We want to build a tracked robot that cleans solar arrays, steered by remote control. The buyer is a rental firm that sends machines out to farms and warehouse roofs. Their customers get ten minutes of instruction, drag the thing about by its hose, bump it into frames and throw it in a van. So it has to survive that, and the firm's own mechanic should be able to swap worn parts quickly. Plan on 300 a year at a middle price: cost matters, but a machine that comes back broken costs them more.

It should clean 1,000 square metres an hour, wet or dry, on glass tilted up to 12 degrees, and drive over module clamps that stand 10 mm proud. It mustn't crack modules. Four hours on a charge, please, at an average draw of 240 W, which is what the depot's charging is planned on. Their chargers are 24 V. A flat battery must be swapped on site without tools. Water comes at 4 bar from a hose with a G1/4 male end, and the robot will turn round at the end of every lane, so think about that hose. Protection to IP54.

Going forward, it must stop by itself before a track leaves the array. If the radio drops out it must stop and stay put on the slope. Whole machine under 60 kg, carried by two people, with nobody lifting more than 25 kg. The space in the van is 1.55 m wide, 0.9 m long and 0.3 m high.

---

**What the brief turns into**

I size the drives for the full 60 kg. On 12 degrees the slope pulls with 60 × 9.81 × sin 12° = 122 N. Turning on the spot scrubs the tracks sideways. With a friction of 0.6 and 400 mm of ground contact that asks about 64 N a track. The hard cases come from handling: overtightened tracks, knocks on anything that sticks out, and people lifting by whatever they can reach.

**1. One wide roller in front**

Dry cleaning needs a brush, not just jets. A 1,300 mm roller at 20 m/min sweeps 1.3 × 20 × 60 = 1,560 m²/h. I allow a quarter for overlap and lane changes, which leaves 1,170.
- A 900 mm roller leaves 810. To reach 1,000 it would have to drive at 25 m/min, with half as much again to stop at an edge.
- A second head behind adds about 15 kg and breaks the 60 kg limit.

The roller is 13 bought segments on a 30 x 30 x 3 aluminium tube. Its 5 kg make it sag about 0.6 mm between bearings, little against bristles pressed in by some 4 mm.

**2. Track motors that lie lengthwise**

Motors in line with the axles would be simplest. But bearing block, gearbox, motor and brake add up to 40 + 50 + 100 + 29 = 219 mm a side, or 438 of the 444 mm between the side plates. A 57 mm motor also needs 28.5 mm below its axis, and the hull floor is 25 below the axle. So each motor lies lengthwise above the axle and drives a 40:1 worm gearbox with a hollow output.

- Speed: 3,200 / 40 = 80 rpm on a 20-tooth wheel with 12.5 mm pitch gives 20 m/min.
- Torque: climbing and turning together ask (61 + 64) N × 39.8 mm = 5 N m a track, against 10 rated and 20 peak.
- Holding: the 1 N m spring brake is worth 40 N m at the wheel before gear losses. The slope asks 4.9 N m for both tracks.

**3. Wheels that come off from outside**

All wheels are overhung, so a track slips off without opening the hull. The price is bending. I take 2 kN on a wheel as the design load. The drive wheel's middle lies 30 mm outside the outer of two 6004 bearings, which are 52.7 apart. That bearing carries 2 × 82.7 / 52.7 = 3.1 kN of its 5 kN static rating, and the 20 mm stainless shaft sees 60 N m, or 76 MPa. To get the bearing that close, the block's nose passes through the side plate into the hollowed wheel.

The idler's fixed axle screws into a slider behind a slot. A jack screw in the rear wall pulls it back, and an 8 mm key in the axle's outer end locks it. Twelve millimetres of forward travel give 24 mm of slack, enough to pass the guide ridge over the wheels. The rubber track has 36 aramid cords on its pitch line.

**4. A head that floats and comes off**

At 53 kg, two people would lift 26.5 kg each. So the head, about 15 kg, comes off by four ball lock pins, two cable plugs and one push-in hose. The rest is 19 kg each at the side handles.

Two arms let the head swing up 12 degrees, which lifts the roller 26 mm over clamps. Two M8 depth screws stop its swing downward, so that an estimated 40 N rests on the bristles.

The brush motor lies behind the roller and drives it 1:1 by a toothed belt. In line, its 161 mm would stick out past the brush, bring the width to over 1.5 m and keep the roller away from walls. Forty newtons at a friction of 0.5 ask 1.4 N m. The drive is rated at 4.3 N m at 300 rpm.

**5. Water that stays outside the hull**

A fixed inlet would wind up the hose lane by lane, so it turns on a swivel on the cover. The swivel's tee stands on a solid stud, and no wet joint lies inside the hull. An 8 mm hose feeds a spray pipe with six nozzles, 250 mm apart.

**6. A closed hull**

A folded 3 mm aluminium tray is the floor and end walls, and 8 mm side plates carry wheels, handles and head. The formed ABS cover presses on a foam gasket. There are no vents, so heat leaves through the aluminium. I estimate 14 K of rise. Each side plate also has two threads for a later scraper, blanked with set screws.

**7. Power and safe stops**

The 24 V, 45 Ah pack holds 1,080 Wh, or 4.5 h at 240 W. At 15% the controller stops the brush, after 0.85 × 4.5 = 3.8 h, and keeps 162 Wh for driving back, 40 minutes at the full 240 W. A stop at 10% would stretch the brushing to only 4.05 h. Wing latches, two thumb screws and two plugs free the pack by hand.

Front edge sensors look down 75 mm ahead of the front axles and 21 mm outside the tracks. At 0.33 m/s, with 0.1 s of delay, downhill on 12 degrees, stopping in time asks a grip of 0.35. The emergency stop and loss of radio both open the contactor and drop the brakes.

**Making, at 300 a year**
- Tray, battery tray, sensor brackets and hood: laser cut and folded, with no large tools.
- Posts, rails, cross members and sliders: sawn bar, drilled in jigs.
- Side plates, bearing blocks and the head's plates: milled, because they locate bearings and pins.
- Wheels, handles, spray pipe and both brush motor housings: sawn from extruded profiles. The housings share one profile.
- Shafts, axles, roller stubs and swivel spindle: turned.
- Cover: vacuum formed. An injection tool this large wouldn't pay.
- Handle caps and belt case: injection moulded.
- Tracks: cured round bought cord bands on a toothed drum.
- Bought: gearmotors, drivers, pack, bearings, sensors, switchgear, fittings.

**Assembly**
1. Fit nuts, drain valves and corner posts to the tray.
2. Build each side plate with rail, drive and handle, and screw it on.
3. Add axles, wheels, tracks and sensor arms. Set the tracks to 250 N a run.
4. Install switchgear, drivers and controller, then cross members and battery.
5. Glue on the gasket and hinge on the cover with its swivel.
6. Build the head, pin it on, connect cables and hose, and set the depth screws.

Cables run through grommets and glands. The brush motor's two go through the hollow beam. In service, once the track is off, a wheel slides off after one screw.

**Check against the brief**
- 1,000 m²/h: met by calculation, 1,170 swept. How clean one pass leaves the glass, wet and dry, is to be tested.
- 12 degrees: torque met. Grip on wet glass to be tested.
- 10 mm clamps: met. The lowest screw tips are 14 mm up.
- Modules: to be tested. The mean over the track area is about 8 kPa, but more under each wheel.
- Four hours: missed by calculation, 3.8 h of brushing in 4.5 h of running. The pack must grow beyond 960 / 0.85 / 24 = 47 Ah, with a reserve for ageing, and four hours of brushing on one charge must still be timed.
- 240 W average: to be tested.
- 24 V, battery swap without tools: met.
- G1/4 inlet: met. Tightness at 4 bar and IP54: to be tested.
- Edge stop and loss of radio: to be tested.
- 60 kg and 25 kg a person: met, 53 kg, and about 19 kg each with the head off. In one piece it would be 26.5 kg each.
- Van space: met, 1.38 x 0.77 x 0.23 m.
- Rough handling: not shown. The hose's pull on the swivel, its adapter and the cover, and knocks on the sensor arms, have to be worked out before drag and drop tests.
- Quick repairs: one screw a wheel, but changing tracks and brush segments is still to be timed.
- Price: not costed.

**Weak spots I accept, and one still open**
- The rear sensors stand between the tracks and guard only an edge met squarely, so the controller reverses only straight back along its own track.
- A jack screw forced to its stop, with hot sun and a step on top, could bring a drive bearing to an estimated 4.5 of its 5 kN.
- The closed hull has no cooling but its own skin. What the pack and drivers reach in full sun stays open, and must be worked out and measured before release.

design.py (build123d, millimetres) builds the pieces and their assembly, and ends with product, the parts list, where each made piece names the folder of its shop programs. Its other words: bodies: what moves as one, the first standing still; joins: how the copies of a body hold; joints: a tree, each at 0 in the pose drawn; stops: copies that meet at the end of a range; couples: gears, screws, belts and cables; rolls: how it runs on the floor; cables: drawn only; order: each copy with the way it comes from, and how far; show: about six seconds of the product at work; along: threaded on before the wire is fixed; yearly: how many are made in a year; spec: the ratings, loads, sizes and flows of such a product; drives: what moves each axis; tools: tool points with their payload; unit: two parts of one bought reducer or screw. Part 1 of 4:

FILE: design.py
import functools
import math

from build123d import *


X, Y, Z = Vector(1, 0, 0), Vector(0, 1, 0), Vector(0, 0, 1)
SIDES = (-1, 1)  # right, left
UP = (Align.CENTER, Align.CENTER, Align.MIN)
DOWN = (Align.CENTER, Align.CENTER, Align.MAX)
LEAD_IN = 0.5

# Threads: ISO metric coarse, and ISO 228 pipe threads by their major diameter
G8, G4 = 9.73, 13.16  # G1/8, G1/4
PITCH = {3: 0.5, 4: 0.7, 5: 0.8, 6: 1, 8: 1.25, 10: 1.5, 12: 1.75, G8: 0.907, G4: 1.337}
CORE = {3: 2.5, 4: 3.3, 5: 4.2, 6: 5, 8: 6.8, 10: 8.5, 12: 10.2, G8: 8.7}
CLEAR = {3: 3.4, 4: 4.5, 5: 5.5, 6: 6.6, 8: 9, 12: 12.5}
COUNTERBORE = {5: (9.5, 5.5), 6: (11, 6.5)}
CLINCH_HOLE = {4: 5.4, 5: 6.4}
DRILL_POINT = 118
DOWEL_D, DOWEL_L, DOWEL_SLIP = 4, 12, 0.05  # ISO 2338 m6, in reamed holes: tight in one piece, slipping into the other
BEARINGS = {"6004": (20, 42, 12, 27), "6202": (15, 35, 11, 21.4), "6901": (12, 24, 6, 15.8), "6902": (15, 28, 7, 19.2)}  # bore, outside, width, inner ring
BEARING_FIT, SEAT_FIT, BEARING_SLIP = 0.01, 0.02, 0.01  # tight journals are m5, tight seats N7; rings that slide on by hand have g6 or H7
SEATS = {size: sizes[1] - SEAT_FIT for size, sizes in BEARINGS.items()}

# Hull
HULL_X = 261  # to the outside of the end walls
HULL_TOP = 110
FLOOR_Z = 21  # the floor's upper face
TRAY_T, TRAY_R = 3, 3
SIDE_IN, SIDE_T = 222, 8
SIDE_OUT = SIDE_IN + SIDE_T
SIDE_X = 265
EAR = [(297, 26), (303, HULL_TOP)]  # carries the head and a sensor arm
SCREW_ROW = 101  # height of the screws along the side plate
POST_X, POST_Y, POST_H = 20, 30, 84
POST_AT = (HULL_X - TRAY_T - POST_X / 2, SIDE_IN - POST_Y / 2, HULL_TOP - POST_H / 2)
POST_SIDE_Z = (SCREW_ROW, POST_AT[2], 2 * POST_AT[2] - SCREW_ROW)
WALL_SCREW_Y, POST_WALL_Z = 200, [POST_AT[2] + k * 29 for k in (-1, 0, 1)]
WALL_SCREW_Z = {-1: POST_WALL_Z[::2], 1: POST_WALL_Z[1:]}  # rear, front: there they leave room for a spanner at the depth nuts
JACK_Y = 212  # track jack screws at the rear, head stops at the front
MEMBER_X, MEMBER_W, MEMBER_H, MEMBER_PITCH = 189, 50, 16, 30  # cross members
MEMBER_TOP = SCREW_ROW + MEMBER_H / 2
MEMBER_TAPS = (-82, 38, 82)  # for the antenna, the fuse holder and the bus bars
RAIL_ENDS, RAIL_W, RAIL_H = (-237, 168), 18, 20  # backs the floor's seam from the rear post to the bearing block
RAIL_STEP, RAIL_TAIL_H, RAIL_TAIL_X = -161, 9, (-228, -185)  # its tail passes under the tension slider
RAIL_Y, RAIL_Z = SIDE_IN - RAIL_W / 2, FLOOR_Z + RAIL_H / 2
RAIL_SIDE_X, RAIL_FLOOR_X = (-152, -100, 100, 152), (-130, -70, 0, 70, 130)
FLOOR_DRAINS, FLOOR_DRAIN_D = [(i * 242, j * 165) for i in SIDES for j in SIDES], 8
CLIP_X, CLIP_DROP = 57, 12
EAR_TAPS = [(268, 96), (272, 86)]  # for the scraper of the kit; set screws blank them
CLIP_AT = (SIDE_IN - 4.5, SCREW_ROW - CLIP_DROP)

# Tracks and wheels
TRACK_PITCH, WHEEL_TEETH, ROAD_TEETH = 12.5, 20, 12
WHEELBASE = 32 * TRACK_PITCH
TRACK_TEETH = round(2 * WHEELBASE / TRACK_PITCH) + WHEEL_TEETH
PITCH_R = WHEEL_TEETH * TRACK_PITCH / (2 * math.pi)
AXLE_Z = 46  # also the radius over the ribs
LAND_R = 38  # the track's inside, between its teeth
TOOTH_R, TOOTH_PLAY, TIP_ROUND = 4.3, 0.2, 0.8
RIB_GAP, RIB_H = 2.4, 2
TRACK_W, TRACK_GAP = 80, 4
TRACK_Y = SIDE_OUT + TRACK_GAP + TRACK_W / 2
CORD_T, CORD_PAIRS, CORD_PITCH = 1.2, 18, 4.2  # aramid cords in pairs on the pitch line, 1.2 under the lands; the rubber passes between them
WEFT_D, WEFTS = 0.8, 12  # polyester cross threads keep the cords apart, and their ends keep the band in the mould's middle
RIDGE_W, RIDGE_H, RIDGE_PLAY = 4, 3.6, 0.5
RIM_R, SPOKE_W, SPOKES, DRIVE_HUB_R = 29, 5, 4, 12
HUB_RECESS, HUB_STEP, HUB_BORE, HUB_KEY = (18, 4), 40, 12, (4, 2.5, 32)  # recess: across, deep; key: width, sink, length
HUB_SEAT, WHEEL_HOLLOW = 17, (59, 26)  # the bearing block's nose reaches into the drive wheel: across, deep
IDLER_HUB_R, IDLER_RECESS, IDLER_POCKET, IDLER_BORE = 22, 3, 12, 30
ROAD_X, ROAD_W, ROAD_R, ROAD_TIP_R, ROAD_RECESS, ROAD_BORE = 33, 76, 23, 22, 1, 20
ROAD_Z = AXLE_Z - LAND_R + ROAD_R - TOOTH_PLAY
BEARING_START = TRACK_GAP + IDLER_RECESS  # on the fixed axles, from the side plate
AXLE_L = TRACK_GAP + TRACK_W - IDLER_RECESS + 0.3
END_TAP = 12
IDLER_BEARINGS = ("6004", "6202")  # inner, outer
IDLER_OUTER = TRACK_GAP + TRACK_W - IDLER_RECESS - BEARINGS[IDLER_BEARINGS[1]][2]
IDLER_SHANK, IDLER_THREAD, IDLER_FLANGE, IDLER_NECK = SIDE_T + POST_X, 23, (34, 3), 24
IDLER_SOCKET, IDLER_PILOT, IDLER_TAP = (8, 8), (8.2, 9.5), 21  # a key in its outer end slackens and locks the axle; across, deep
ROAD_M, ROAD_SHANK, ROAD_THREAD, ROAD_FLANGE, ROAD_NECK, ROAD_FLATS = 10, 26, 20, (20, 4), 15, 17
# The track is set to 250 N a run: 20 N on the middle of the upper run press it in by 6.5. The slot's rear end stops the jack at about 2 kN on a wheel.
TENSION_TRAVEL = (-2, 12)  # back to tension the track; forward until its ridge passes over the wheels' teeth
SLIDER_L, SLIDER_EYE, JACK_TAP = 57, 25, 20  # of the same bar as the posts; it covers the slot over the whole travel

# Track drive
# The wheel's middle lies 30 outside two bearings that are 52.7 apart: 2 kN on it, on a step and in the sun, are 3.1 kN on a 6004 (static rating 5 kN) and 76 MPa in the shaft.
SHAFT_D, GEAR_BORE_D = BEARINGS["6004"][0], 15
SHAFT_SLIP, SHAFT_COLLAR = 0.03, 24
BLOCK_W, BLOCK_H, BLOCK_T, BLOCK_R = 62, 58, 40, 3
BLOCK_FOOT, BLOCK_SCREW_X = FLOOR_Z - AXLE_Z, 24  # it stands on the floor and backs its seam
BLOCK_HOLES, GEARBOX_HOLES = ([(k * BLOCK_SCREW_X, y) for k in SIDES for y in rows] for rows in ((-19, 27), (-14, 14)))
BLOCK_FLOOR_Y = SIDE_OUT - 27  # the floor's screws pass between those from both faces
NOSE_D, NOSE_SLIP, NOSE_END = 48, 0.06, TRACK_GAP + WHEEL_HOLLOW[1] - 2  # it locates the block in the side plate, and carries the outer bearing
SEAL_D, SEAL_W = 35, 7  # DIN 3760 shaft seal 20 x 35 x 7, its lip toward the water
GEARBOX_T, GEARBOX_PILOT, WORM_RISE, WORM_R, WORM_RATIO = 50, 3, 28, 7.5, 40
BLOCK_FACE = -SIDE_T - BLOCK_T  # along the axle, from the side plate's outside
GEARBOX_Y = SIDE_OUT + BLOCK_FACE - GEARBOX_T / 2
OUTER_BEARING = NOSE_END - SEAL_W - 1 - BEARINGS["6004"][2]
INNER_BEARING = BLOCK_FACE + GEARBOX_PILOT + 0.3
SHAFT_ENDS = (BLOCK_FACE - GEARBOX_T, TRACK_GAP + TRACK_W - HUB_RECESS[1] - LEAD_IN)
GEAR_KEY = (5, 3, 25)  # DIN 6885 A: width, sink, length
SHAFT_KEYS = [(BLOCK_FACE - GEARBOX_T / 2, GEAR_BORE_D / 2 - GEAR_KEY[1], GEAR_KEY), (61.5, HUB_BORE / 2 - HUB_KEY[1], HUB_KEY)]  # middle, floor, key
MOTOR_D, MOTOR_L, MOTOR_FACE, ROTOR_D, BRAKE_D, BRAKE_L = 57, 100, 38, 30, 56, 29

# Cover
COVER_Y, SKIRT_TOP, COVER_TOP = 228, 133, 164
COVER_T, COVER_DRAFT = 3.4, 3
CROWN_FRONT, CROWN_Y, CROWN_FLAT, CROWN_REAR, CROWN_R = 209, 152, 20, -243, 1550
COVER_CORNERS, CREASE_R = (14, 8), 5  # front, rear
GASKET_T, GASKET_W, GASKET_SQUEEZE = 5, 6, 1.3  # soft closed-cell EPDM foam, 20 kPa at a quarter's squeeze: 35 N at each latch
COVER_RIM = HULL_TOP + GASKET_T - GASKET_SQUEEZE
HINGE_Y, HINGE_L, HINGE_PITCH, HINGE_T, HINGE_R, HINGE_LEAF, HINGE_SCREW = 96, 70, 48, 4, 6.5, 18, 12.5  # the upper leaf ends below the blend of the skirt
HINGE_X = HULL_X + HINGE_R + 0.5
LEAF_RISE = HINGE_SCREW - (HINGE_X - HULL_X) * math.sin(math.radians(COVER_DRAFT))  # the upper leaf leans with the skirt
LATCH_Y, LATCH_Z, LATCH_D, KEEPER_Z, KEEPER_PIN, KEEPER_SCREW, HOOK_IN = 130, 78, 16, 99, 6, (9, 12), 16
GRIP_L, GRIP_LEG, GRIP_LIP, GRIP_T, GRIP_RISE = 300, 12, 18, 2, 4.5  # an angle stiffens the rear skirt and gives the fingers a lip

# Water swivel
SWIVEL_X, SWIVEL_SCREWS = 85, [(i * 57, j * 66.5) for i in SIDES for j in SIDES]
BACKING_L, BACKING_W, BACKING_T, TEE_HOLE = 130, 153, 6, 20.5
STUD_M, STUD_SHANK, STUD_THREAD, STUD_COLLAR, STUD_FLATS = 12, 23, 19, (20, 3.5), 17  # a solid stud carries the tee, so that its wet joint lies above the cover
TEE_RING = (13.5, 18, 1.5)  # DIN 7603 for G1/4
TEE_D, TEE_H, TEE_BRANCH, TEE_REACH, PORT_L = 17, 33, 22, 15, 7
TEE_COLLAR, TEE_TURN = 18.5, 45  # the hose leaves to the left, in a bow that lets the cover open
SPINDLE_AF, SPINDLE_HEX, SPINDLE_D, SPINDLE_SLIP, WATER_D = 16, 5, 12, 0.06, 6
ELBOW_W, ELBOW_H, ELBOW_BACK, ELBOW_PLAY = 20, 22, 16, 0.15
SPINDLE_H = SPINDLE_HEX + ELBOW_H + 3
PORT_Z = SPINDLE_HEX + ELBOW_PLAY + ELBOW_H / 2
ORING_Z, ORING_ROOT, ORING_W = (PORT_Z - 7, PORT_Z + 7), 9.5, 2.1  # O-rings 9 x 1.5
WATER_GROOVE = (9.5, 6)
PORT_RELIEF = (14.5, 14)  # the bore widens toward the port, so that the upper O-ring passes clear of its edge: across, slope
SPINDLE_CLIP = SPINDLE_HEX + ELBOW_H + 2 * ELBOW_PLAY
CIRCLIPS = {12: (11.5, 1, 1.7, 3.3), 15: (14.3, 1, 2.2, 3.6), 18: (17, 1.2, 2.4, 3.9)}  # DIN 471: groove, thickness, width, lugs
HOSE_D = 8

# Handles
HANDLE_Y, HANDLE_Z, HANDLE_L, HANDLE_WALL, HANDLE_FLOOR = 257, 136, 325, 3, 6
HANDLE_HALF = [(11, 0), (17.5, 17), (14, 26)]
CAP_T, CAP_BEVEL, CAP_PLUG = 3, 2, 8
BRACKET_X, BRACKET_W, BRACKET_FOOT, BRACKET_UNDER, BRACKET_PITCH = 140, 32, 10, 116, 16
BRACKET_RACK = (123, 4, 6)  # it hangs by this hole in the anodising bath: height, across, deep
BRACKET_OUTLINE = [(0, 94), (BRACKET_FOOT, 94), (BRACKET_FOOT, 109), (18, BRACKET_UNDER), (38, BRACKET_UNDER), (38, HANDLE_Z), (16, HANDLE_Z), (16, 126), (0, 120)]

# Brush head: x and z count from the roller's axis, and lean with the head
BRUSH_X, BRUSH_D, BRUSH_L, HEAD_TILT = 403, 135, 1300, 11
SEGMENTS, TUFT_RINGS, TUFT_ROWS, SEGMENT_CORE = 13, 10, 48, 56
SEGMENT_GAP = 0.5  # room for the plastic cores to grow in the sun
HEAD_Y, PLATE_T, HEAD_H = 656, 10, 32  # inside of the end plates; half the housing's height
HEAD_FRONT, HEAD_REAR, HOUSING_R = -70, -136, 8
BEAM_W, BEAM_H, BEAM_WALL = 25, 50, 3
BEAM_REAR = HEAD_FRONT - BEAM_W
BEAM_MID = (HEAD_FRONT - BEAM_W / 2, HEAD_H - BEAM_H / 2)
GEAR_HOUSING_L, MOTOR_HOUSING_L = 68, 112
CAP_Y = -HEAD_Y + GEAR_HOUSING_L + MOTOR_HOUSING_L
BEAM_START = CAP_Y + PLATE_T
PLUG_W, PLUG_H, PLUG_L, PLUG_PITCH, PLUG_CROSS = 18, 43.5, 55, 14, (26, 46)  # it fills the beam's bore
PLUG_DOWEL = (-4.5, 17.5)  # from the plug's middle; a pair holds each end of the roller level
PLUG_X = BEAM_REAR + BEAM_WALL + PLUG_W / 2
HOUSING_X = (HEAD_FRONT + HEAD_REAR) / 2
HOUSING_PORTS = [(HOUSING_X + i * 25, j * 24) for i in SIDES for j in SIDES]
HOUSING_DOWELS = [(HOUSING_X + k * 29, k * 17) for k in SIDES]  # a pair in each joint of the housing
HOUSING_BORE, BELT_TRAVEL = 58, 1
HOUSING_DRAIN = (-97, 12, 4)  # at the bore's lowest line: x, from the housing's end, across
BELT_PITCH, BELT_TEETH, BELT_W, PULLEY_TEETH = 5, 65, 15, 24  # HTD 325-5M
MOTOR_X = -(BELT_TEETH - PULLEY_TEETH) * BELT_PITCH / 2
MOTOR_HOLES = [(MOTOR_X + x, z) for k in SIDES for x, z in ((k * 24, 0), (0, k * 24))]  # a key reaches them past pulley and belt
PLANET_L, PLANET_BOSS, PLANET_RATIO, BRUSH_MOTOR_L = 56, 30, 10, 105
PULLEY_Y, PULLEY_FACE, PULLEY_FLANGE, PULLEY_HUB, PULLEY_BORE = -HEAD_Y - PLATE_T - 1, 17, (42, 1.5), (27, 8), 12
PULLEY_L = PULLEY_FACE + 2 * PULLEY_FLANGE[1] + PULLEY_HUB[1]
PULLEY_KEY = (4, 2.5, 20, 16)  # DIN 6885 A: width, sink, length, middle from the pulley's back
SEAT_DEPTH, SEAT_LIP, END_NOSE = 8, 24, 24
CASE_DEPTH, CASE_H, CASE_REAR, CASE_WALL, CASE_SCREW_X = 32, 22, -125, 2.5, -49
CASE_PEGS, CASE_PEG_D, CASE_SLEEVE = [(-30, 28), (-60, -28)], 4, 8
CAP_GLANDS = [(-115, j * 11) for j in SIDES]
DUCT_Y, DUCT_D = (-390, 20), 16  # the motor's cables run through the beam
DRAIN_Y, DRAIN_D = (-340, 100, 580), 5
CORE_W, CORE_WALL, CORE_L = 30, 3, BRUSH_L - 1  # the roller's square tube ends short of the stubs' shoulders
STUB_D, STUB_IN, STUB_PINS, STUB_NECK, STUB_PIN_D, STUB_WASHER = 23.7, 60, (15, 45), 18, 6, (19, 34, 3)
STUB_CLIP = STUB_WASHER[2] + 0.5  # the circlip's groove stays clear of the thickest washer (3.3)
STUB_SHOULDER = HEAD_Y + SEAT_DEPTH - BEARINGS["6902"][2] - BRUSH_L / 2
STUB_FLOAT = 1.2  # the far end slides in its bearing
STUB_LEAD = 4  # length of the taper that leads into the tube
PIVOT = (-127, 2)
FLOAT_UP, FLOAT_DOWN = 12, 2  # the depth screws carry the head with the bristles pressed in by 4
FLOAT_SPARE = 7  # the depth screws can lower the roller by 15 more as the bristles wear, or lift it clear for parking
LIMIT_R, LIMIT_ANGLE, LIMIT_SLOT = 28, -58, 8.6
PIN_D, PIN_SLIP, PIN_GRIP = 8, 0.04, 25  # the head comes off by four ball lock pins
DEPTH_M, DEPTH_L, DEPTH_HEAD = 8, 35, 5.3
ARM_T, ARM_SCREW_Z, HEEL, BUSH = 15, (-6, 14), -1, (10, 10, 15, 1)  # bush: outside, length, flange, its thickness
ARM_PLAY = 0.25  # at each side plate
ARM_Y = SIDE_IN - ARM_PLAY - BUSH[3] - ARM_T / 2

# Hood and spray pipe
HOOD_Y, HOOD_T, HOOD_R = 678, 1.5, 1.5
HOOD_TOP, HOOD_FRONT, HOOD_FACET, HOOD_LIP, HOOD_RETURN = 88.5, 22, 25, 19.5, 12
HOOD_SCREW_X, HOOD_SCREW_Y = -86, (-645, -390, -130, 130, 390, HEAD_Y - PLUG_L - 16)  # the last lies inboard of the beam's plug
NOZZLES, NOZZLE_PITCH, NOZZLE_HOLE = 6, 250, 11
NOZZLE_Y = [(k - (NOZZLES - 1) / 2) * NOZZLE_PITCH for k in range(NOZZLES)]
PIPE_W, PIPE_H, PIPE_L, PIPE_BORE, PIPE_R = 20, 15, 1290, 8, 2
PIPE_AT = (HOOD_FRONT - HOOD_T - PIPE_W / 2, HOOD_TOP - HOOD_LIP / 2)
HOSE_Z, HOSE_HOLE = 49, 14  # where the hose passes the hood's back

# Electrics
BATTERY_X, BATTERY = -70, (180, 280, 100)
SHEET_T, SHEET_R = 2, 2
BED_W, BED_LIP, BED_SCREWS = 340, 22, [(i * 68, j * 157) for i in SIDES for j in SIDES]
STRAP_W, STRAP_FOOT, STRAP_SCREW_Y, PAD_T, PAD_SQUEEZE = 50, 28, 159, 3, 1
BATTERY_TOP = FLOOR_Z + SHEET_T + BATTERY[2]
BATTERY_PLUG_X, BATTERY_PLUG_Y, BATTERY_PLUG, BATTERY_PIN = -140, 10, 16, 8
LOOP_X, LOOP_L, LOOP_W, LOOP_H = 45, 130, 20, 22  # the pack's two lifting loops
BOX_X, BOX, BOX_WALL, BOX_SCREWS, BOX_BOSS = 78, (104, 170, 45), 3, [(i * 46, j * 79) for i in SIDES for j in SIDES], 9
BOARD, BOARD_HOLES = (90, 144, 1.6), [(i * 38, j * 32) for i in SIDES for j in SIDES]
BOARD_Z = FLOOR_Z + BOX_WALL + BOX_BOSS
ENTRY_Z = 54
DRIVER_X, DRIVER_Y, DRIVER, DRIVER_EARS = 194, (-60, 60, 0), (76, 54, 40), 44  # right track, left track, brush
SIGNAL_PLUG_X, SIDE_PLUG_Y = 34, 62  # the board's sockets
SIDE_PLUG_X = {"front sensor": 14, "brake": -1, "rear sensor": -16, "power": -32}
RADIO_PLUG, ANTENNA_ENTRY_X, ANTENNA_H = (-34, 0), 29, 33
CONTACTOR_AT, CONTACTOR, CONTACTOR_EARS = (-198, 120), (40, 44, 56), 26
SWITCH_AT, SWITCH_D, SWITCH_L, SWITCH_EARS = (55, 64), 40, 40, 28
STOP_AT, STOP_D = (-70, 72), 22
GAUGE_AT, GAUGE_D, GAUGE_L = (-15, 88), 22, 25  # the battery gauge, beside the main switch
SENSOR_Y, SENSOR_OUT, SENSOR_D, SENSOR_Z, SENSOR_L = 175, 23, 18, 22, 45
SHELF_Z, SHELF_W, SHELF_L, SHELF_H, SHELF_SCREW = 36, 34, 39, 30, (9, 21)
OUTRIGGER_X, OUTRIGGER_Y, OUTRIGGER_Z, OUTRIGGER_T = 275, 335, 54, 4  # the front sensors look down ahead of the tracks and outside them
OUTRIGGER_L, OUTRIGGER_H, OUTRIGGER_SCREW = OUTRIGGER_Y - SIDE_OUT + 16, 28, (9, 20)
FRONT_LENS_Z, SHROUD_L = 30, 30  # the lens lies 10 inside its shroud, out of the roller's throw
REAR_ENTRY_Z, FRONT_ENTRY, EAR_ENTRY = 82, (150, 42), (267.5, 61)  # the sensors' leads pass the walls and the side plates' ears
GROMMET_HOLE, LARGE_GROMMET_HOLE, THIN_CABLE = 12, 16, 3.5  # the holes pass the leads' plugs, JST XH of 3 and 5 poles
GLAND_Y, GLAND_Z, GLAND_D = (-95, -121), 58, 12


def at(origin, z_dir, x_dir=None):
    z_dir = Vector(z_dir)
    return Location(Plane(origin, x_dir or (X if abs(z_dir.X) < 0.5 else Y), z_dir))


def upright(y, x=0, z=0):
    """For a plate that is drawn as seen from the right; its thickness runs from y to the right."""
    return at((x, y, z), -Y)


def axle(x, side, z=AXLE_Z, out=0):
    """On a side plate's outside, with z along the axle and y up."""
    return at((x, side * (SIDE_OUT + out), z), Y * side, X * -side)


def wall(end, y, z, out=0):
    """On the front (1) or rear (-1) wall's outside, with z outward and y up."""
    return at((end * (HULL_X + out), y, z), X * end, Y * end)


def turned(point, angle):
    return tuple(Vector(*point).rotate(Axis.Z, angle))[:2]


def spot(place, x=0, y=0, z=0):
    return tuple(round(v, 3) for v in (place * Pos(x, y, z)).position)


FLIP = Rot(180, 0, 0)
HEAD = Pos(BRUSH_X, 0, BRUSH_D / 2) * Rot(0, HEAD_TILT, 0)
PIVOT_AT = spot(HEAD, PIVOT[0], 0, PIVOT[1])[::2]
LIMIT_AT = tuple(Vector(*PIVOT_AT) + Vector(*turned((LIMIT_R, 0), LIMIT_ANGLE - HEAD_TILT)))[:2]
SWIVEL = Pos(SWIVEL_X, 0, COVER_TOP)
STUD = SWIVEL * Pos(0, 0, -COVER_T)
TEE = STUD * Pos(0, 0, STUD_COLLAR[1] + TEE_RING[2])
SPINDLE = TEE * Pos(0, 0, TEE_H)


def skirt(end, y, rise):
    """On the cover's leaning front or rear skirt, rise above the hull's top."""
    return wall(end, y, HULL_TOP) * Rot(-COVER_DRAFT, 0, 0) * Pos(0, rise, 0)


def plain(start, along, d, depth, **more):
    return dict(at=tuple(start), along=tuple(along), d=d, depth=depth, through=True, **more)


def tapped(start, along, m, length, through=False):
    return dict(at=tuple(start), along=tuple(along), d=CORE[m], depth=length if through else length + math.ceil(3 * PITCH[m]), tap=m, tap_depth=length, through=through)


def counterbored(start, along, m, depth):
    return plain(start, along, CLEAR[m], depth, counterbore=COUNTERBORE[m])


def dowel_hole(start, along, through=0, slip=0):
    """Reamed; blind, unless a thickness to pass through is given."""
    return dict(plain(start, along, DOWEL_D + slip, through or DOWEL_L / 2 + 2, ream=True), through=bool(through))


def drill(holes):
    """Cuts a table of holes into the part that is being built."""
    for hole in holes:
        r = hole["d"] / 2
        with Locations(at(hole["at"], -Vector(hole["along"]))):
            Cylinder(r, hole["depth"], align=DOWN, mode=Mode.SUBTRACT)
            if "tap" in hole:
                Cylinder(hole["tap"] / 2, hole["tap_depth"], align=DOWN, mode=Mode.SUBTRACT)
            if "counterbore" in hole:
                Cylinder(hole["counterbore"][0] / 2, hole["counterbore"][1], align=DOWN, mode=Mode.SUBTRACT)
            if not hole["through"]:
                with Locations((0, 0, -hole["depth"])):
                    Cone(0, r, r / math.tan(math.radians(DRILL_POINT / 2)), align=DOWN, mode=Mode.SUBTRACT)


def lathe(*points):
    """Half a section through the z axis from (diameter, z) points."""
    return Face(Wire.make_polygon([(d / 2, 0, z) for d, z in points]))


def polygon(points, radius=0):
    """A flat outline; radius rounds all its corners, or is a list with one for each."""
    face = Face(Wire.make_polygon([(x, y, 0) for x, y in points]))
    face = face if face.normal_at().Z > 0 else -face
    for (x, y), r in zip(points, radius if isinstance(radius, list) else [radius] * len(points)):
        if r:
            face = face.fillet_2d(r, [min(face.vertices(), key=lambda v: math.hypot(v.X - x, v.Y - y))])
    return face


def folded(points, t, r):
    """Section of bent sheet: points run along one face, the thickness lies to their left, r is the inside radius."""
    ways = [(Vector(*b) - Vector(*a)).normalized() for a, b in zip(points, points[1:])]
    left = [Z.cross(w) for w in ways]
    shifts = [left[0], *((a + b) / (1 + a.dot(b)) for a, b in zip(left, left[1:])), left[-1]]
    other = [tuple(Vector(*p) + s * t)[:2] for p, s in zip(points, shifts)]
    turns = [a.cross(b).Z > 0 for a, b in zip(ways, ways[1:])]
    return polygon([*points, *other[::-1]], [0, *(r + t * k for k in turns), 0, 0, *(r + t * (not k) for k in turns[::-1]), 0])


# Hull

WALL_ENTRIES = [*((-1, s * SENSOR_Y, REAR_ENTRY_Z) for s in SIDES), *((1, s * FRONT_ENTRY[0], FRONT_ENTRY[1]) for s in SIDES)]
SHELF_SCREWS = [(-1, s * SENSOR_Y + k * SHELF_SCREW[0], SHELF_Z + SHELF_SCREW[1]) for s in SIDES for k in SIDES]
SWITCH_SCREWS = [(-1, SWITCH_AT[0] + k * SWITCH_EARS, SWITCH_AT[1]) for k in SIDES]
WALL_SCREWS = [(end, s * WALL_SCREW_Y, z) for end in SIDES for s in SIDES for z in WALL_SCREW_Z[end]]
HINGE_SCREW_Y = [s * HINGE_Y + k * HINGE_PITCH / 2 for s in SIDES for k in SIDES]
LEAF_SCREWS = [(1, y, HULL_TOP - HINGE_SCREW) for y in HINGE_SCREW_Y]
DRIVER_SCREWS = [(DRIVER_X + k * DRIVER_EARS, y) for y in DRIVER_Y for k in SIDES]
CONTACTOR_SCREWS = [(CONTACTOR_AT[0] + k * CONTACTOR_EARS, CONTACTOR_AT[1]) for k in SIDES]
FLOOR_NUTS = [*DRIVER_SCREWS, *CONTACTOR_SCREWS, *((BATTERY_X + x, y) for x, y in BED_SCREWS), *((BOX_X + x, y) for x, y in BOX_SCREWS)]
STRAP_SCREWS = [(BATTERY_X, s * STRAP_SCREW_Y) for s in SIDES]
SEAM_SCREWS = [*((x, RAIL_Y) for x in RAIL_TAIL_X + RAIL_FLOOR_X), *((WHEELBASE / 2 + k * BLOCK_SCREW_X, BLOCK_FLOOR_Y) for k in SIDES)]
FLOOR_SCREWS = [(x, s * y) for s in SIDES for x, y in SEAM_SCREWS]
FLOOR_HOLES = [
    *((*p, CLINCH_HOLE[4]) for p in FLOOR_NUTS),
    *((*p, CLINCH_HOLE[5]) for p in STRAP_SCREWS),
    *((*p, CLEAR[5]) for p in FLOOR_SCREWS),
    *((*p, FLOOR_DRAIN_D) for p in FLOOR_DRAINS),
]
WALL_HOLES = [
    *((*p, CLEAR[6]) for p in WALL_SCREWS),
    *((end, s * JACK_Y, AXLE_Z, CLEAR[m]) for end, m in ((-1, 6), (1, DEPTH_M)) for s in SIDES),
    *((*p, CLINCH_HOLE[5]) for p in LEAF_SCREWS),
    *((*p, CLINCH_HOLE[4]) for p in SHELF_SCREWS + SWITCH_SCREWS),
    *((*p, GROMMET_HOLE) for p in WALL_ENTRIES),
    *((1, y, GLAND_Z, GLAND_D + 0.3) for y in GLAND_Y),
    *((-1, s * LATCH_Y, LATCH_Z, LATCH_D + 0.3) for s in SIDES),
    (-1, *SWITCH_AT, SWITCH_D + 0.5),
    (-1, *STOP_AT, STOP_D + 0.3),
    (-1, *GAUGE_AT, GAUGE_D + 0.3),
]
TRAY_SECTION = [(-HULL_X, HULL_TOP), (-HULL_X, FLOOR_Z - TRAY_T), (HULL_X, FLOOR_Z - TRAY_T), (HULL_X, HULL_TOP)]
TRAY_HOLES = [*(plain((x, y, FLOOR_Z), -Z, d, TRAY_T) for x, y, d in FLOOR_HOLES), *(plain((end * HULL_X, y, z), X * -end, d, TRAY_T) for end, y, z, d in WALL_HOLES)]


def make_hull_tray():
    with BuildPart() as tray:
        extrude(Plane.XZ * folded(TRAY_SECTION, TRAY_T, TRAY_R), SIDE_IN, both=True)
        drill(TRAY_HOLES)
    return tray.part


POST_SCREWS = [*((-POST_AT[0], z) for z in POST_SIDE_Z[::2]), *((POST_AT[0], z) for z in POST_SIDE_Z)]
MEMBER_SCREWS = [(end * MEMBER_X + k * MEMBER_PITCH / 2, SCREW_ROW) for end in SIDES for k in SIDES]
BLOCK_SCREWS, GEARBOX_SCREWS = ([(WHEELBASE / 2 + x, AXLE_Z + z) for x, z in holes] for holes in (BLOCK_HOLES, GEARBOX_HOLES))
OUTRIGGER_SCREWS = [(OUTRIGGER_X + k * OUTRIGGER_SCREW[0], OUTRIGGER_Z - OUTRIGGER_SCREW[1]) for k in SIDES]
SIDE_HOLES = [
    *(plain((*p, SIDE_T), -Z, CLEAR[5], SIDE_T) for p in [*POST_SCREWS, *BLOCK_SCREWS, (CLIP_X, SCREW_ROW)]),
    *(plain((*p, SIDE_T), -Z, CLEAR[8], SIDE_T) for p in MEMBER_SCREWS),
    *(plain((k * ROAD_X, ROAD_Z, SIDE_T), -Z, ROAD_M + 0.2, SIDE_T) for k in SIDES),
    *(tapped((*p, SIDE_T), -Z, 5, SIDE_T, True) for p in [*((x, RAIL_Z) for x in RAIL_SIDE_X), *OUTRIGGER_SCREWS, *EAR_TAPS]),
    *(tapped((end * BRACKET_X, SCREW_ROW, SIDE_T), -Z, 6, SIDE_T, True) for end in SIDES),
    *(plain((*p, SIDE_T), -Z, PIN_D, SIDE_T, ream=True) for p in (PIVOT_AT, LIMIT_AT)),
    plain((*EAR_ENTRY, SIDE_T), -Z, GROMMET_HOLE, SIDE_T),
]


def side_plate_outline():
    bottom = FLOOR_Z - TRAY_T  # it laps the floor's edge
    with BuildSketch() as outline:
        add(polygon([(-SIDE_X, HULL_TOP), (-SIDE_X, bottom), (SIDE_X, bottom), *EAR], [1, 4, 8, 4, 4]))
        with Locations((sum(TENSION_TRAVEL) / 2 - WHEELBASE / 2, AXLE_Z)):  # the idler's axle slides here
            SlotCenterToCenter(TENSION_TRAVEL[1] - TENSION_TRAVEL[0], CLEAR[12], mode=Mode.SUBTRACT)
    return outline.sketch


def make_side_plate():
    with BuildPart() as plate:
        extrude(side_plate_outline(), SIDE_T)
        with Locations((WHEELBASE / 2, AXLE_Z, SIDE_T)):
            Hole(NOSE_D / 2)
        drill(SIDE_HOLES)
    return plate.part


def post_holes(front):
    """Alike up and down, so that one post serves left and right."""
    jacks = [(POST_X / 2, JACK_Y - POST_AT[1], k * (POST_AT[2] - AXLE_Z)) for k in SIDES]
    return [
        *(tapped((0, POST_Y / 2, z - POST_AT[2]), -Y, 5, 10) for z in (POST_SIDE_Z if front else POST_SIDE_Z[::2])),
        *(tapped((POST_X / 2, WALL_SCREW_Y - POST_AT[1], z - POST_AT[2]), -X, 6, POST_X, True) for z in (POST_WALL_Z if front else POST_WALL_Z[::2])),
        *(tapped(p, -X, DEPTH_M, POST_X, True) if front else plain(p, -X, CLEAR[6], POST_X) for p in jacks),
    ]


def make_front_post():
    with BuildPart() as post:
        Box(POST_X, POST_Y, POST_H)
        drill(post_holes(True))
    return post.part


def make_rear_post():
    with BuildPart() as post:
        Box(POST_X, POST_Y, POST_H)
        drill(post_holes(False))
    return post.part


RAIL_HOLES = [
    *(plain((x, RAIL_W / 2, 0), -Y, CLEAR[5], RAIL_W) for x in RAIL_SIDE_X),
    *(tapped((k * ROAD_X, RAIL_W / 2, ROAD_Z - RAIL_Z), -Y, ROAD_M, RAIL_W, True) for k in SIDES),
    *(tapped((x, 0, -RAIL_H / 2), Z, 5, 11) for x in RAIL_FLOOR_X),
    *(tapped((x, 0, -RAIL_H / 2), Z, 5, RAIL_TAIL_H, True) for x in RAIL_TAIL_X),
]


def make_floor_rail():
    with BuildPart() as rail:
        with Locations((sum(RAIL_ENDS) / 2, 0, 0)):
            Box(RAIL_ENDS[1] - RAIL_ENDS[0], RAIL_W, RAIL_H)
        with Locations((RAIL_STEP, 0, RAIL_TAIL_H - RAIL_H / 2)):
            Box(RAIL_STEP - RAIL_ENDS[0], RAIL_W, RAIL_H, align=(Align.MAX, Align.CENTER, Align.MIN), mode=Mode.SUBTRACT)
        drill(RAIL_HOLES)
    return rail.part


MEMBER_HOLES = [
    *(tapped((k * MEMBER_PITCH / 2, s * SIDE_IN, 0), Y * -s, 8, 19) for s in SIDES for k in SIDES),
    *(tapped((0, y, MEMBER_H / 2), -Z, 4, 8) for y in MEMBER_TAPS),
]


def make_cross_member():
    with BuildPart() as member:
        Box(MEMBER_W, 2 * SIDE_IN, MEMBER_H)
        drill(MEMBER_HOLES)
    return member.part


# Tracks and wheels


def on_track(s, r):
    """The point s along the pitch line, from under the front wheel onward, and r from the wheels' line."""
    half = math.pi * PITCH_R + WHEELBASE
    lap, s = divmod(s, half)
    bend = min(s / PITCH_R, math.pi)
    x, y = WHEELBASE / 2 + r * math.sin(bend) - (s - bend * PITCH_R), -r * math.cos(bend)
    return Vector(x, y) * (-1 if lap % 2 else 1)


def track_loop(inside, outside):
    with BuildSketch() as loop:
        SlotCenterToCenter(WHEELBASE, 2 * outside)
        SlotCenterToCenter(WHEELBASE, 2 * inside, mode=Mode.SUBTRACT)
    return loop.sketch


def make_track_cords():
    """An endless open weave, buried in the rubber. It stretches 0.06% at the rated pull; each pair of cords is drawn as one strip"""
    loop, reach = track_loop(PITCH_R - CORD_T / 2, PITCH_R + CORD_T / 2), (CORD_PAIRS - 1) * CORD_PITCH / 2
    with BuildPart() as band:
        extrude([Pos(0, 0, k * CORD_PITCH - reach) * loop.face() for k in range(CORD_PAIRS)], CORD_T, both=True)
        with Locations(*[on_track((k + 0.5) * TRACK_TEETH / WEFTS * TRACK_PITCH, PITCH_R) for k in range(WEFTS)]):
            Cylinder(WEFT_D / 2, TRACK_W)
    return band.part


def track_body():
    """Teeth and lands wear a facing of rubberised nylon fabric, 0.5 thick, which is drawn as one with the rubber"""
    ribs = Wire.make_polygon([on_track((k + 0.5) * TRACK_PITCH / 2 + u, r) for k in range(2 * TRACK_TEETH) for u, r in ((-RIB_GAP / 2, AXLE_Z), (0, AXLE_Z - RIB_H), (RIB_GAP / 2, AXLE_Z))])
    with BuildPart() as track:
        with BuildSketch():
            add(Face(ribs))
            SlotCenterToCenter(WHEELBASE, 2 * LAND_R, mode=Mode.SUBTRACT)
            with Locations(*[on_track(k * TRACK_PITCH, LAND_R) for k in range(TRACK_TEETH)]):
                Circle(TOOTH_R)
        extrude(amount=TRACK_W / 2, both=True)
        extrude(track_loop(LAND_R - RIDGE_H, LAND_R + 1), RIDGE_W / 2, both=True)  # the guide ridge
    return track.part


def make_track():
    with BuildPart() as track:
        add(track_body())
        add(make_track_cords(), mode=Mode.SUBTRACT)
    return track.part


def toothed_section(count, land_r, tip_r, bore):
    """A wheel's extruded profile, with round grooves for the track's teeth."""
    with BuildSketch() as section:
        Circle(tip_r)
        with PolarLocations(land_r, count):
            Circle(TOOTH_R + TOOTH_PLAY, mode=Mode.SUBTRACT)
        fillet([v for v in section.vertices() if math.hypot(v.X, v.Y) > tip_r - 0.01], TIP_ROUND)
        Circle(bore / 2, mode=Mode.SUBTRACT)
    return section.sketch


def ridge_groove(land_r, width):
    """(diameter, z, width) of the groove that the track's ridge runs in."""
    return 2 * (land_r - TOOTH_R - RIDGE_PLAY), (width - RIDGE_W) / 2 - RIDGE_PLAY, RIDGE_W + 2 * RIDGE_PLAY


def groove(d, z, width):
    return lathe((d, z), (d + 20, z), (d + 20, z + width), (d, z + width))


WHEEL_RIM = (WHEEL_TEETH, LAND_R, LAND_R - 0.05)
KEYWAY_TOP = HUB_BORE / 2 + 1.8  # DIN 6885


def drive_section():
    with BuildSketch() as windows:
        Circle(RIM_R)
        Circle(DRIVE_HUB_R, mode=Mode.SUBTRACT)
        with PolarLocations(RIM_R / 2, SPOKES, 180 / WHEEL_TEETH):
            Rectangle(RIM_R + 2, SPOKE_W, mode=Mode.SUBTRACT)
        fillet(windows.vertices(), 2)
    return toothed_section(*WHEEL_RIM, HUB_BORE - 2) - windows.sketch


def make_drive_wheel():
    floor, (hollow, hub) = TRACK_W - HUB_RECESS[1], WHEEL_HOLLOW
    with BuildPart() as wheel:
        extrude(drive_section(), TRACK_W)
        revolve(groove(*ridge_groove(LAND_R, TRACK_W)), mode=Mode.SUBTRACT)
        Cylinder(hollow / 2, hub, align=UP, mode=Mode.SUBTRACT)
        revolve(solid_of([(HUB_SEAT + 2 * LEAD_IN, hub), (HUB_SEAT, hub + LEAD_IN), (HUB_SEAT, HUB_STEP), (HUB_BORE, HUB_STEP), (HUB_BORE, floor), (HUB_RECESS[0], floor), (HUB_RECESS[0], TRACK_W)]), mode=Mode.SUBTRACT)
        Box(HUB_KEY[0], KEYWAY_TOP, TRACK_W, align=(Align.CENTER, Align.MIN, Align.MIN), mode=Mode.SUBTRACT)
    return wheel.part


def bearing_seats(sizes, width, recess, face):
    """Sections of the seats in a wheel's inner and outer end; the mouths lie face below the ends."""
    inner, outer = ([(SEATS[size] + 2 * LEAD_IN, face), (SEATS[size], face + LEAD_IN), (SEATS[size], recess + BEARINGS[size][2])] for size in sizes)
    return [solid_of(inner), solid_of([(d, width - z) for d, z in outer])]


IDLER_FACE = IDLER_RECESS - 1


def make_idler_wheel():
    with BuildPart() as wheel:
        extrude(toothed_section(*WHEEL_RIM, IDLER_BORE), TRACK_W)
        revolve(groove(*ridge_groove(LAND_R, TRACK_W)), mode=Mode.SUBTRACT)
        outer = Plane((0, 0, TRACK_W), z_dir=-Z)
        with BuildSketch(outer):
            Circle(RIM_R)
            Circle(IDLER_HUB_R, mode=Mode.SUBTRACT)
        extrude(amount=IDLER_POCKET, mode=Mode.SUBTRACT)
        with BuildSketch(Plane.XY, outer):
            Circle(RIM_R)
        extrude(amount=IDLER_FACE, mode=Mode.SUBTRACT)
        revolve(bearing_seats(IDLER_BEARINGS, TRACK_W, IDLER_RECESS, IDLER_FACE), mode=Mode.SUBTRACT)
    return wheel.part


def make_road_wheel():
    with BuildPart() as wheel:
        extrude(toothed_section(ROAD_TEETH, ROAD_R, ROAD_TIP_R, ROAD_BORE), ROAD_W)
        revolve(groove(*ridge_groove(ROAD_R, ROAD_W)), mode=Mode.SUBTRACT)
        revolve(bearing_seats(("6901", "6901"), ROAD_W, ROAD_RECESS, 0), mode=Mode.SUBTRACT)
    return wheel.part


def journal(size, start, end):
    """(diameter, z) of a length that a bearing slides onto from its end."""
    d = BEARINGS[size][0] - BEARING_SLIP
    return [(d, start), (d, end - LEAD_IN), (d - 2 * LEAD_IN, end)]


def axle_root(m, shank, flange, neck):
    """(diameter, z) from the threaded end to the first bearing; the flange seats on z = 0."""
    return [(m - 2, -shank), (m, 1 - shank), (m, 0), (flange[0], 0), (flange[0], flange[1]), (neck, flange[1]), (neck, BEARING_START)]


IDLER_STEP = IDLER_OUTER - 1
IDLER_AXLE = [*axle_root(12, IDLER_SHANK, IDLER_FLANGE, IDLER_NECK), *journal(IDLER_BEARINGS[0], BEARING_START, IDLER_STEP), *journal(IDLER_BEARINGS[1], IDLER_STEP, AXLE_L)]
ROAD_AXLE = [*axle_root(ROAD_M, ROAD_SHANK, ROAD_FLANGE, ROAD_NECK), *journal("6901", BEARING_START, AXLE_L)]
IDLER_END = [dict(plain((0, 0, AXLE_L), -Z, *IDLER_PILOT), through=False), tapped((0, 0, AXLE_L), -Z, 6, IDLER_TAP)]
ROAD_END = tapped((0, 0, AXLE_L), -Z, 5, END_TAP)


def solid_of(profile):
    return lathe((0, profile[0][1]), *profile, (0, profile[-1][1]))


def spanner_flats(across, flange):
    """Cuts two flats on a flange (diameter, thickness) that stands on z = 0."""
    with Locations(*[(k * (across / 2 + 5), 0, 0) for k in SIDES]):
        Box(10, 2 * flange[0], flange[1], align=UP, mode=Mode.SUBTRACT)


def make_idler_axle():
    with BuildPart() as pin:
        revolve(solid_of(IDLER_AXLE))
        drill(IDLER_END)
        extrude(hexagon(IDLER_SOCKET[0], AXLE_L), -IDLER_SOCKET[1], mode=Mode.SUBTRACT)
    return pin.part


def make_road_axle():
    with BuildPart() as pin:
        revolve(solid_of(ROAD_AXLE))
        spanner_flats(ROAD_FLATS, ROAD_FLANGE)
        drill([ROAD_END])
    return pin.part


SLIDER_HOLES = [tapped((0, POST_X / 2, 0), -Y, 12, POST_X, True), tapped((SLIDER_EYE - SLIDER_L, 0, 0), X, 6, JACK_TAP)]


def make_tension_slider():
    with BuildPart() as slider:
        with Locations((SLIDER_EYE - SLIDER_L / 2, 0, 0)):
            Box(SLIDER_L, POST_X, POST_Y)
        drill(SLIDER_HOLES)
    return slider.part


BLOCK_BORE, BLOCK_SEAT = BEARINGS["6004"][1] + BEARING_SLIP, OUTER_BEARING + BEARINGS["6004"][2]  # the bearings are tight on the shaft, and slide in with it
BLOCK_TAPS = [[tapped((*p, BLOCK_FACE), Z, 5, 12) for p in GEARBOX_HOLES], [tapped((*p, -SIDE_T), -Z, 5, 10) for p in BLOCK_HOLES]]
BLOCK_FLOOR_TAPS = [tapped((k * BLOCK_SCREW_X, BLOCK_FOOT, BLOCK_FLOOR_Y - SIDE_OUT), Y, 5, 10.5) for k in SIDES]

def block_outline():
    with BuildSketch() as outline:
        with Locations((0, BLOCK_FOOT + BLOCK_H / 2)):
            RectangleRounded(BLOCK_W, BLOCK_H, BLOCK_R)
    return outline.face()


def make_bearing_block():
    nose = NOSE_D - NOSE_SLIP
    with BuildPart() as block:
        extrude(Pos(0, 0, BLOCK_FACE) * block_outline(), BLOCK_T)
        revolve(solid_of([(nose, -SIDE_T), (nose, NOSE_END - LEAD_IN), (nose - 2 * LEAD_IN, NOSE_END)]))
        revolve(solid_of([(BLOCK_BORE + 2 * LEAD_IN, BLOCK_FACE), (BLOCK_BORE, BLOCK_FACE + LEAD_IN), (BLOCK_BORE, BLOCK_SEAT), (SEAL_D, BLOCK_SEAT), (SEAL_D, NOSE_END - LEAD_IN), (SEAL_D + 2 * LEAD_IN, NOSE_END)]), mode=Mode.SUBTRACT)
        drill(BLOCK_TAPS[0] + BLOCK_TAPS[1] + BLOCK_FLOOR_TAPS)
    return block.part


SHAFT_TIGHT = SHAFT_D + BEARING_FIT
GEAR_END, SEAL_TRACK, WHEEL_SEAT, WHEEL_END = (d - SHAFT_SLIP for d in (GEAR_BORE_D, SHAFT_D, HUB_SEAT, HUB_BORE))  # the outer bearing passes the seal's track without scoring it
COLLAR_START, WHEEL_STEP = INNER_BEARING + BEARINGS["6004"][2], TRACK_GAP + HUB_STEP
DRIVE_SHAFT = [
    (GEAR_END - 2, SHAFT_ENDS[0]), (GEAR_END, SHAFT_ENDS[0] + 1), (GEAR_END, BLOCK_FACE + 1), (SHAFT_TIGHT - 1, BLOCK_FACE + 1), (SHAFT_TIGHT, BLOCK_FACE + 2), (SHAFT_TIGHT, COLLAR_START),
    (SHAFT_COLLAR, COLLAR_START), (SHAFT_COLLAR, OUTER_BEARING), (SHAFT_TIGHT, OUTER_BEARING), (SHAFT_TIGHT, BLOCK_SEAT),
    (SEAL_TRACK, BLOCK_SEAT + 1), (SEAL_TRACK, NOSE_END - LEAD_IN), (SEAL_TRACK - 1.5, NOSE_END + 1), (WHEEL_SEAT, NOSE_END + 1),
    (WHEEL_SEAT, WHEEL_STEP - 0.2), (WHEEL_SEAT - 0.4, WHEEL_STEP), (WHEEL_END, WHEEL_STEP), (WHEEL_END, SHAFT_ENDS[1] - 1), (WHEEL_END - 2, SHAFT_ENDS[1]),
]
SHAFT_END = tapped((0, 0, SHAFT_ENDS[1]), -Z, 5, END_TAP)


def make_drive_shaft():
    with BuildPart() as shaft:
        revolve(solid_of(DRIVE_SHAFT))
        for middle, floor, (width, _, length) in SHAFT_KEYS:
            with BuildSketch(Plane((0, floor, middle), x_dir=Z, z_dir=Y)):
                SlotOverall(length, width)
            extrude(amount=width, mode=Mode.SUBTRACT)
        drill([SHAFT_END])
    return shaft.part


# Handles


def handle_section(inset=0, floor=0):
    face = polygon([*HANDLE_HALF, *((-y, z) for y, z in HANDLE_HALF[::-1])])
    corners = [(v.X, v.Y) for v in face.outer_wire().offset_2d(-inset, Kind.INTERSECTION).vertices()] if inset else [(v.X, v.Y) for v in face.vertices()]
    right = sorted((p for p in corners if p[0] > 0), key=lambda p: p[1])
    if floor:
        (y0, z0), (y1, z1) = right[:2]
        right[0] = (y0 + (y1 - y0) * (floor - z0) / (z1 - z0), floor)
    return polygon([*right, *((-y, z) for y, z in right[::-1])], 1)


BAR_SCREW_X = [end * BRACKET_X + k * BRACKET_PITCH / 2 for end in SIDES for k in SIDES]
BAR_HOLES = [tapped((x, 0, 0), Z, 5, HANDLE_FLOOR, True) for x in BAR_SCREW_X]


def make_handle_bar():
    with BuildPart() as bar:
        extrude(Plane.YZ * handle_section(), HANDLE_L / 2, both=True)
        extrude(Plane.YZ * handle_section(HANDLE_WALL, HANDLE_FLOOR), HANDLE_L, both=True, mode=Mode.SUBTRACT)
        drill(BAR_HOLES)
    return bar.part


def cap_plug(inset, draft, top=0):
    """Inside the bar's bore by inset, and by draft more at its tip."""
    return loft([Pos(0, 0, z) * handle_section(HANDLE_WALL + gap, HANDLE_FLOOR + gap) for z, gap in ((top, inset), (-CAP_PLUG, inset + draft))], ruled=True, mode=Mode.PRIVATE)


def cap_head():
    with BuildPart() as head:
        loft([Pos(0, 0, z) * handle_section(inset) for z, inset in ((0, 0), (CAP_T - CAP_BEVEL, 0.05), (CAP_T, CAP_BEVEL))], ruled=True)
    return head.part


def make_handle_cap():
    with BuildPart() as cap:
        add(cap_head())
        add(cap_plug(0.1, 0.1))
        add(cap_plug(2, -0.1), mode=Mode.SUBTRACT)
        fillet(min(cap.faces().filter_by(Plane.XY).filter_by_position(Axis.Z, 0, 0), key=lambda face: len(face.inner_wires())).edges(), 0.6)
    return cap.part


BRACKET_SECTION = [(y, z - SCREW_ROW) for y, z in BRACKET_OUTLINE]
BRACKET_HOLES = [
    plain((0, 0, 0), Y, CLEAR[6], BRACKET_FOOT),
    *(plain((k * BRACKET_PITCH / 2, HANDLE_Y - SIDE_OUT, HANDLE_Z - SCREW_ROW), -Z, CLEAR[5], HANDLE_Z - BRACKET_UNDER) for k in SIDES),
    dict(plain((0, max(BRACKET_OUTLINE)[0], BRACKET_RACK[0] - SCREW_ROW), -Y, *BRACKET_RACK[1:]), through=False),
]


def make_handle_bracket():
    with BuildPart() as bracket:
        extrude(Plane.YZ * polygon(BRACKET_SECTION, 1), BRACKET_W / 2, both=True)
        drill(BRACKET_HOLES)
    return bracket.part


# Cover


def creases(solid, above):
    """The sharp edges whose middle lies above a height."""
    normals = {}
    for face in solid.faces():
        for edge in face.edges():
            normals.setdefault(edge, []).append(face.normal_at(edge @ 0.5))
    return [edge for edge, pair in normals.items() if (edge @ 0.5).Z > above and pair[0].get_angle(pair[-1]) > 2]


@functools.cache
def cover_body(inset=0, foot=COVER_RIM):
    """The cover as a solid, inset from its outside, standing on the height foot."""
    lean = math.tan(math.radians(COVER_DRAFT))
    waist_x, waist_y = HULL_X - (SKIRT_TOP - HULL_TOP) * lean, COVER_Y - (SKIRT_TOP - HULL_TOP) * lean
    rear_z = COVER_TOP - CROWN_R + math.sqrt(CROWN_R**2 - (CROWN_FLAT - CROWN_REAR) ** 2)
    low, far = 60, 300
    with BuildSketch(Plane.XZ) as along:
        with BuildLine():
            Polyline((CROWN_REAR, rear_z), (-far, SKIRT_TOP - (far - waist_x) * (rear_z - SKIRT_TOP) / (waist_x + CROWN_REAR)), (-far, low), (far, low),
                     (far, SKIRT_TOP - (far - waist_x) * (COVER_TOP - SKIRT_TOP) / (waist_x - CROWN_FRONT)), (CROWN_FRONT, COVER_TOP), (CROWN_FLAT, COVER_TOP))
            TangentArc((CROWN_FLAT, COVER_TOP), (CROWN_REAR, rear_z), tangent=(-1, 0))
        make_face()
        if inset:
            offset(amount=-inset, kind=Kind.INTERSECTION)
        fillet([v for v in along.vertices() if v.Y > SKIRT_TOP and abs(v.X - CROWN_FLAT) > 1], 3 * CREASE_R - inset)
    slope = (COVER_TOP - SKIRT_TOP) / (waist_y - CROWN_Y)
    ridge = SKIRT_TOP + slope * waist_y - inset * math.hypot(1, slope)
    with BuildPart() as body:
        with BuildSketch(Plane.XY.offset(foot)) as plan:
            Rectangle(2 * (HULL_X - inset + (HULL_TOP - foot) * lean), 2 * (COVER_Y - inset + (HULL_TOP - foot) * lean))
            for end, r in zip((-1, 0), COVER_CORNERS):
                fillet(plan.vertices().group_by(Axis.X)[end], r - inset + (HULL_TOP - foot) * lean)
        extrude(amount=COVER_TOP + 2 - foot, taper=COVER_DRAFT)
        extrude(along.sketch, far, both=True, mode=Mode.INTERSECT)
        extrude(Plane.YZ * polygon([(-far, low), (far, low), (far, ridge - slope * far), (0, ridge), (-far, ridge - slope * far)]), far, both=True, mode=Mode.INTERSECT)
        fillet(creases(body.part, SKIRT_TOP + 3 - 0.7 * inset), 2 * CREASE_R - inset)
        fillet(creases(body.part, HULL_TOP + 10), CREASE_R - inset)
    return body.part


LEAF_PLACES = [skirt(1, y, LEAF_RISE) for y in HINGE_SCREW_Y]
KEEPER_SCREW_Y = [s * LATCH_Y + k * KEEPER_SCREW[0] for s in SIDES for k in SIDES]
KEEPER_PLACES = [skirt(-1, y, KEEPER_SCREW[1]) for y in KEEPER_SCREW_Y]
COVER_HOLES = [
    plain((SWIVEL_X, 0, COVER_TOP), -Z, TEE_HOLE, COVER_T + 1),
    *(plain((SWIVEL_X + x, y, COVER_TOP), -Z, CLEAR[5], COVER_T + 1) for x, y in SWIVEL_SCREWS),
    *(plain(spot(p), -Plane(p).z_dir, d, COVER_T + 1) for places, d in ((LEAF_PLACES, CLEAR[5]), (KEEPER_PLACES, CLEAR[4])) for p in places),
]


def make_cover():
    with BuildPart() as cover:
        add(cover_body())
        add(cover_body(COVER_T, HULL_TOP), mode=Mode.SUBTRACT)
        drill(COVER_HOLES)
    return cover.part


GRIP_HOLES = [plain((y, KEEPER_SCREW[1] - GRIP_RISE, GRIP_T), -Z, CLEAR[4], GRIP_T) for y in KEEPER_SCREW_Y]


def make_cover_grip():
    with BuildPart() as grip:
        extrude(Plane.YZ * polygon([(0, 0), (GRIP_LEG, 0), (GRIP_LEG, GRIP_T), (GRIP_T, GRIP_T), (GRIP_T, GRIP_LIP), (0, GRIP_LIP)]), GRIP_L / 2, both=True)
        drill(GRIP_HOLES)
    return grip.part


def gasket_corners(inset):
    """x, y and radius of each."""
    return [[i * (HULL_X - inset), j * (COVER_Y + 1 - inset), COVER_CORNERS[i < 0] - inset] for i, j in ((1, -1), (1, 1), (-1, 1), (-1, -1))]


def make_cover_gasket():
    with BuildPart() as gasket:
        for inset, mode in ((0, Mode.ADD), (GASKET_W, Mode.SUBTRACT)):
            corners = gasket_corners(inset)
            extrude(polygon([c[:2] for c in corners], [c[2] for c in corners]), GASKET_T, mode=mode)
    return gasket.part


BACKING_HOLES = [tapped((*p, BACKING_T), -Z, 5, BACKING_T, True) for p in SWIVEL_SCREWS]


def backing_outline():
    with BuildSketch() as outline:
        RectangleRounded(BACKING_L, BACKING_W, 8)
        Circle(CLEAR[STUD_M] / 2, mode=Mode.SUBTRACT)
    return outline.sketch


def make_backing_plate():
    with BuildPart() as plate:
        extrude(backing_outline(), BACKING_T)
        drill(BACKING_HOLES)
    return plate.part


JOURNAL_D, SPINDLE_RELIEF = SPINDLE_D - SPINDLE_SLIP, (11, 2)
STUD_TOP = STUD_COLLAR[1] + TEE_RING[2] + PORT_L
STUD_FOOT = [(STUD_M - 2, -STUD_SHANK), (STUD_M, 1 - STUD_SHANK), (STUD_M, 0), (STUD_COLLAR[0], 0)]
STUD_NOSE = [STUD_COLLAR, (G4, STUD_COLLAR[1]), (G4, STUD_TOP - 1), (G4 - 2, STUD_TOP)]
STUD_RELIEF = (SPINDLE_RELIEF[0], STUD_COLLAR[1], SPINDLE_RELIEF[1])


def make_tee_stud():
    with BuildPart() as stud:
        revolve(solid_of(STUD_FOOT + STUD_NOSE))
        revolve(groove(*STUD_RELIEF), mode=Mode.SUBTRACT)
        spanner_flats(STUD_FLATS, STUD_COLLAR)
    return stud.part


SPINDLE_GROOVES = [*((ORING_ROOT, z - ORING_W / 2, ORING_W) for z in ORING_Z), (WATER_GROOVE[0], PORT_Z - WATER_GROOVE[1] / 2, WATER_GROOVE[1]), (CIRCLIPS[12][0], SPINDLE_CLIP, CIRCLIPS[12][1] + 0.1)]
SPINDLE_TOP = [(JOURNAL_D, SPINDLE_HEX), (JOURNAL_D, SPINDLE_H - LEAD_IN), (JOURNAL_D - 2 * LEAD_IN, SPINDLE_H)]
SPINDLE_FOOT = [(G4 - 2, -PORT_L), (G4, 1 - PORT_L), (G4, 0)]
SPINDLE_BORE = dict(plain((0, 0, -PORT_L), Z, WATER_D, PORT_L + PORT_Z + 2), through=False)
SPINDLE_CROSS = plain((-SPINDLE_D / 2, 0, PORT_Z), X, 4.5, SPINDLE_D)


def make_swivel_spindle():
    with BuildPart() as spindle:
        with BuildSketch():
            RegularPolygon(SPINDLE_AF / 2, 6, major_radius=False)
        extrude(amount=SPINDLE_HEX)
        revolve(solid_of(SPINDLE_TOP))
        revolve(solid_of(SPINDLE_FOOT))
        for cut in [*SPINDLE_GROOVES, (SPINDLE_RELIEF[0], -SPINDLE_RELIEF[1], SPINDLE_RELIEF[1])]:
            revolve(groove(*cut), mode=Mode.SUBTRACT)
        drill([SPINDLE_BORE, SPINDLE_CROSS])
    return spindle.part


ELBOW_PORT = [dict(tapped((-ELBOW_BACK, 0, ELBOW_H / 2), X, G8, 6), depth=7.5), plain((-ELBOW_BACK, 0, ELBOW_H / 2), X, WATER_D, ELBOW_BACK)]
ELBOW_CORNER = 3
RELIEF_HALF = (PORT_RELIEF[0] - SPINDLE_D) / 2 / math.tan(math.radians(PORT_RELIEF[1]))


def elbow_outline():
    w, c = ELBOW_W / 2, ELBOW_CORNER
    return polygon([(-ELBOW_BACK, -w), (w - c, -w), (w, c - w), (w, w - c), (w - c, w), (-ELBOW_BACK, w)], 0.5)


def make_swivel_elbow():
    with BuildPart() as elbow:
        extrude(elbow_outline(), ELBOW_H)
        revolve(solid_of([(SPINDLE_D + 2 * LEAD_IN, 0), (SPINDLE_D, LEAD_IN), (SPINDLE_D, ELBOW_H)]), mode=Mode.SUBTRACT)
        revolve(solid_of([(SPINDLE_D, ELBOW_H / 2 - RELIEF_HALF), (PORT_RELIEF[0], ELBOW_H / 2), (SPINDLE_D, ELBOW_H / 2 + RELIEF_HALF)]), mode=Mode.SUBTRACT)
        drill(ELBOW_PORT)
    return elbow.part


# Brush head

BEAM_L = HEAD_Y - BEAM_START
PLUG_SCREW_Y = [*(BEAM_START + d for d in PLUG_CROSS), *(HEAD_Y - d for d in PLUG_CROSS)]
ARM_SCREWS = [(s * ARM_Y, z) for s in SIDES for z in ARM_SCREW_Z]
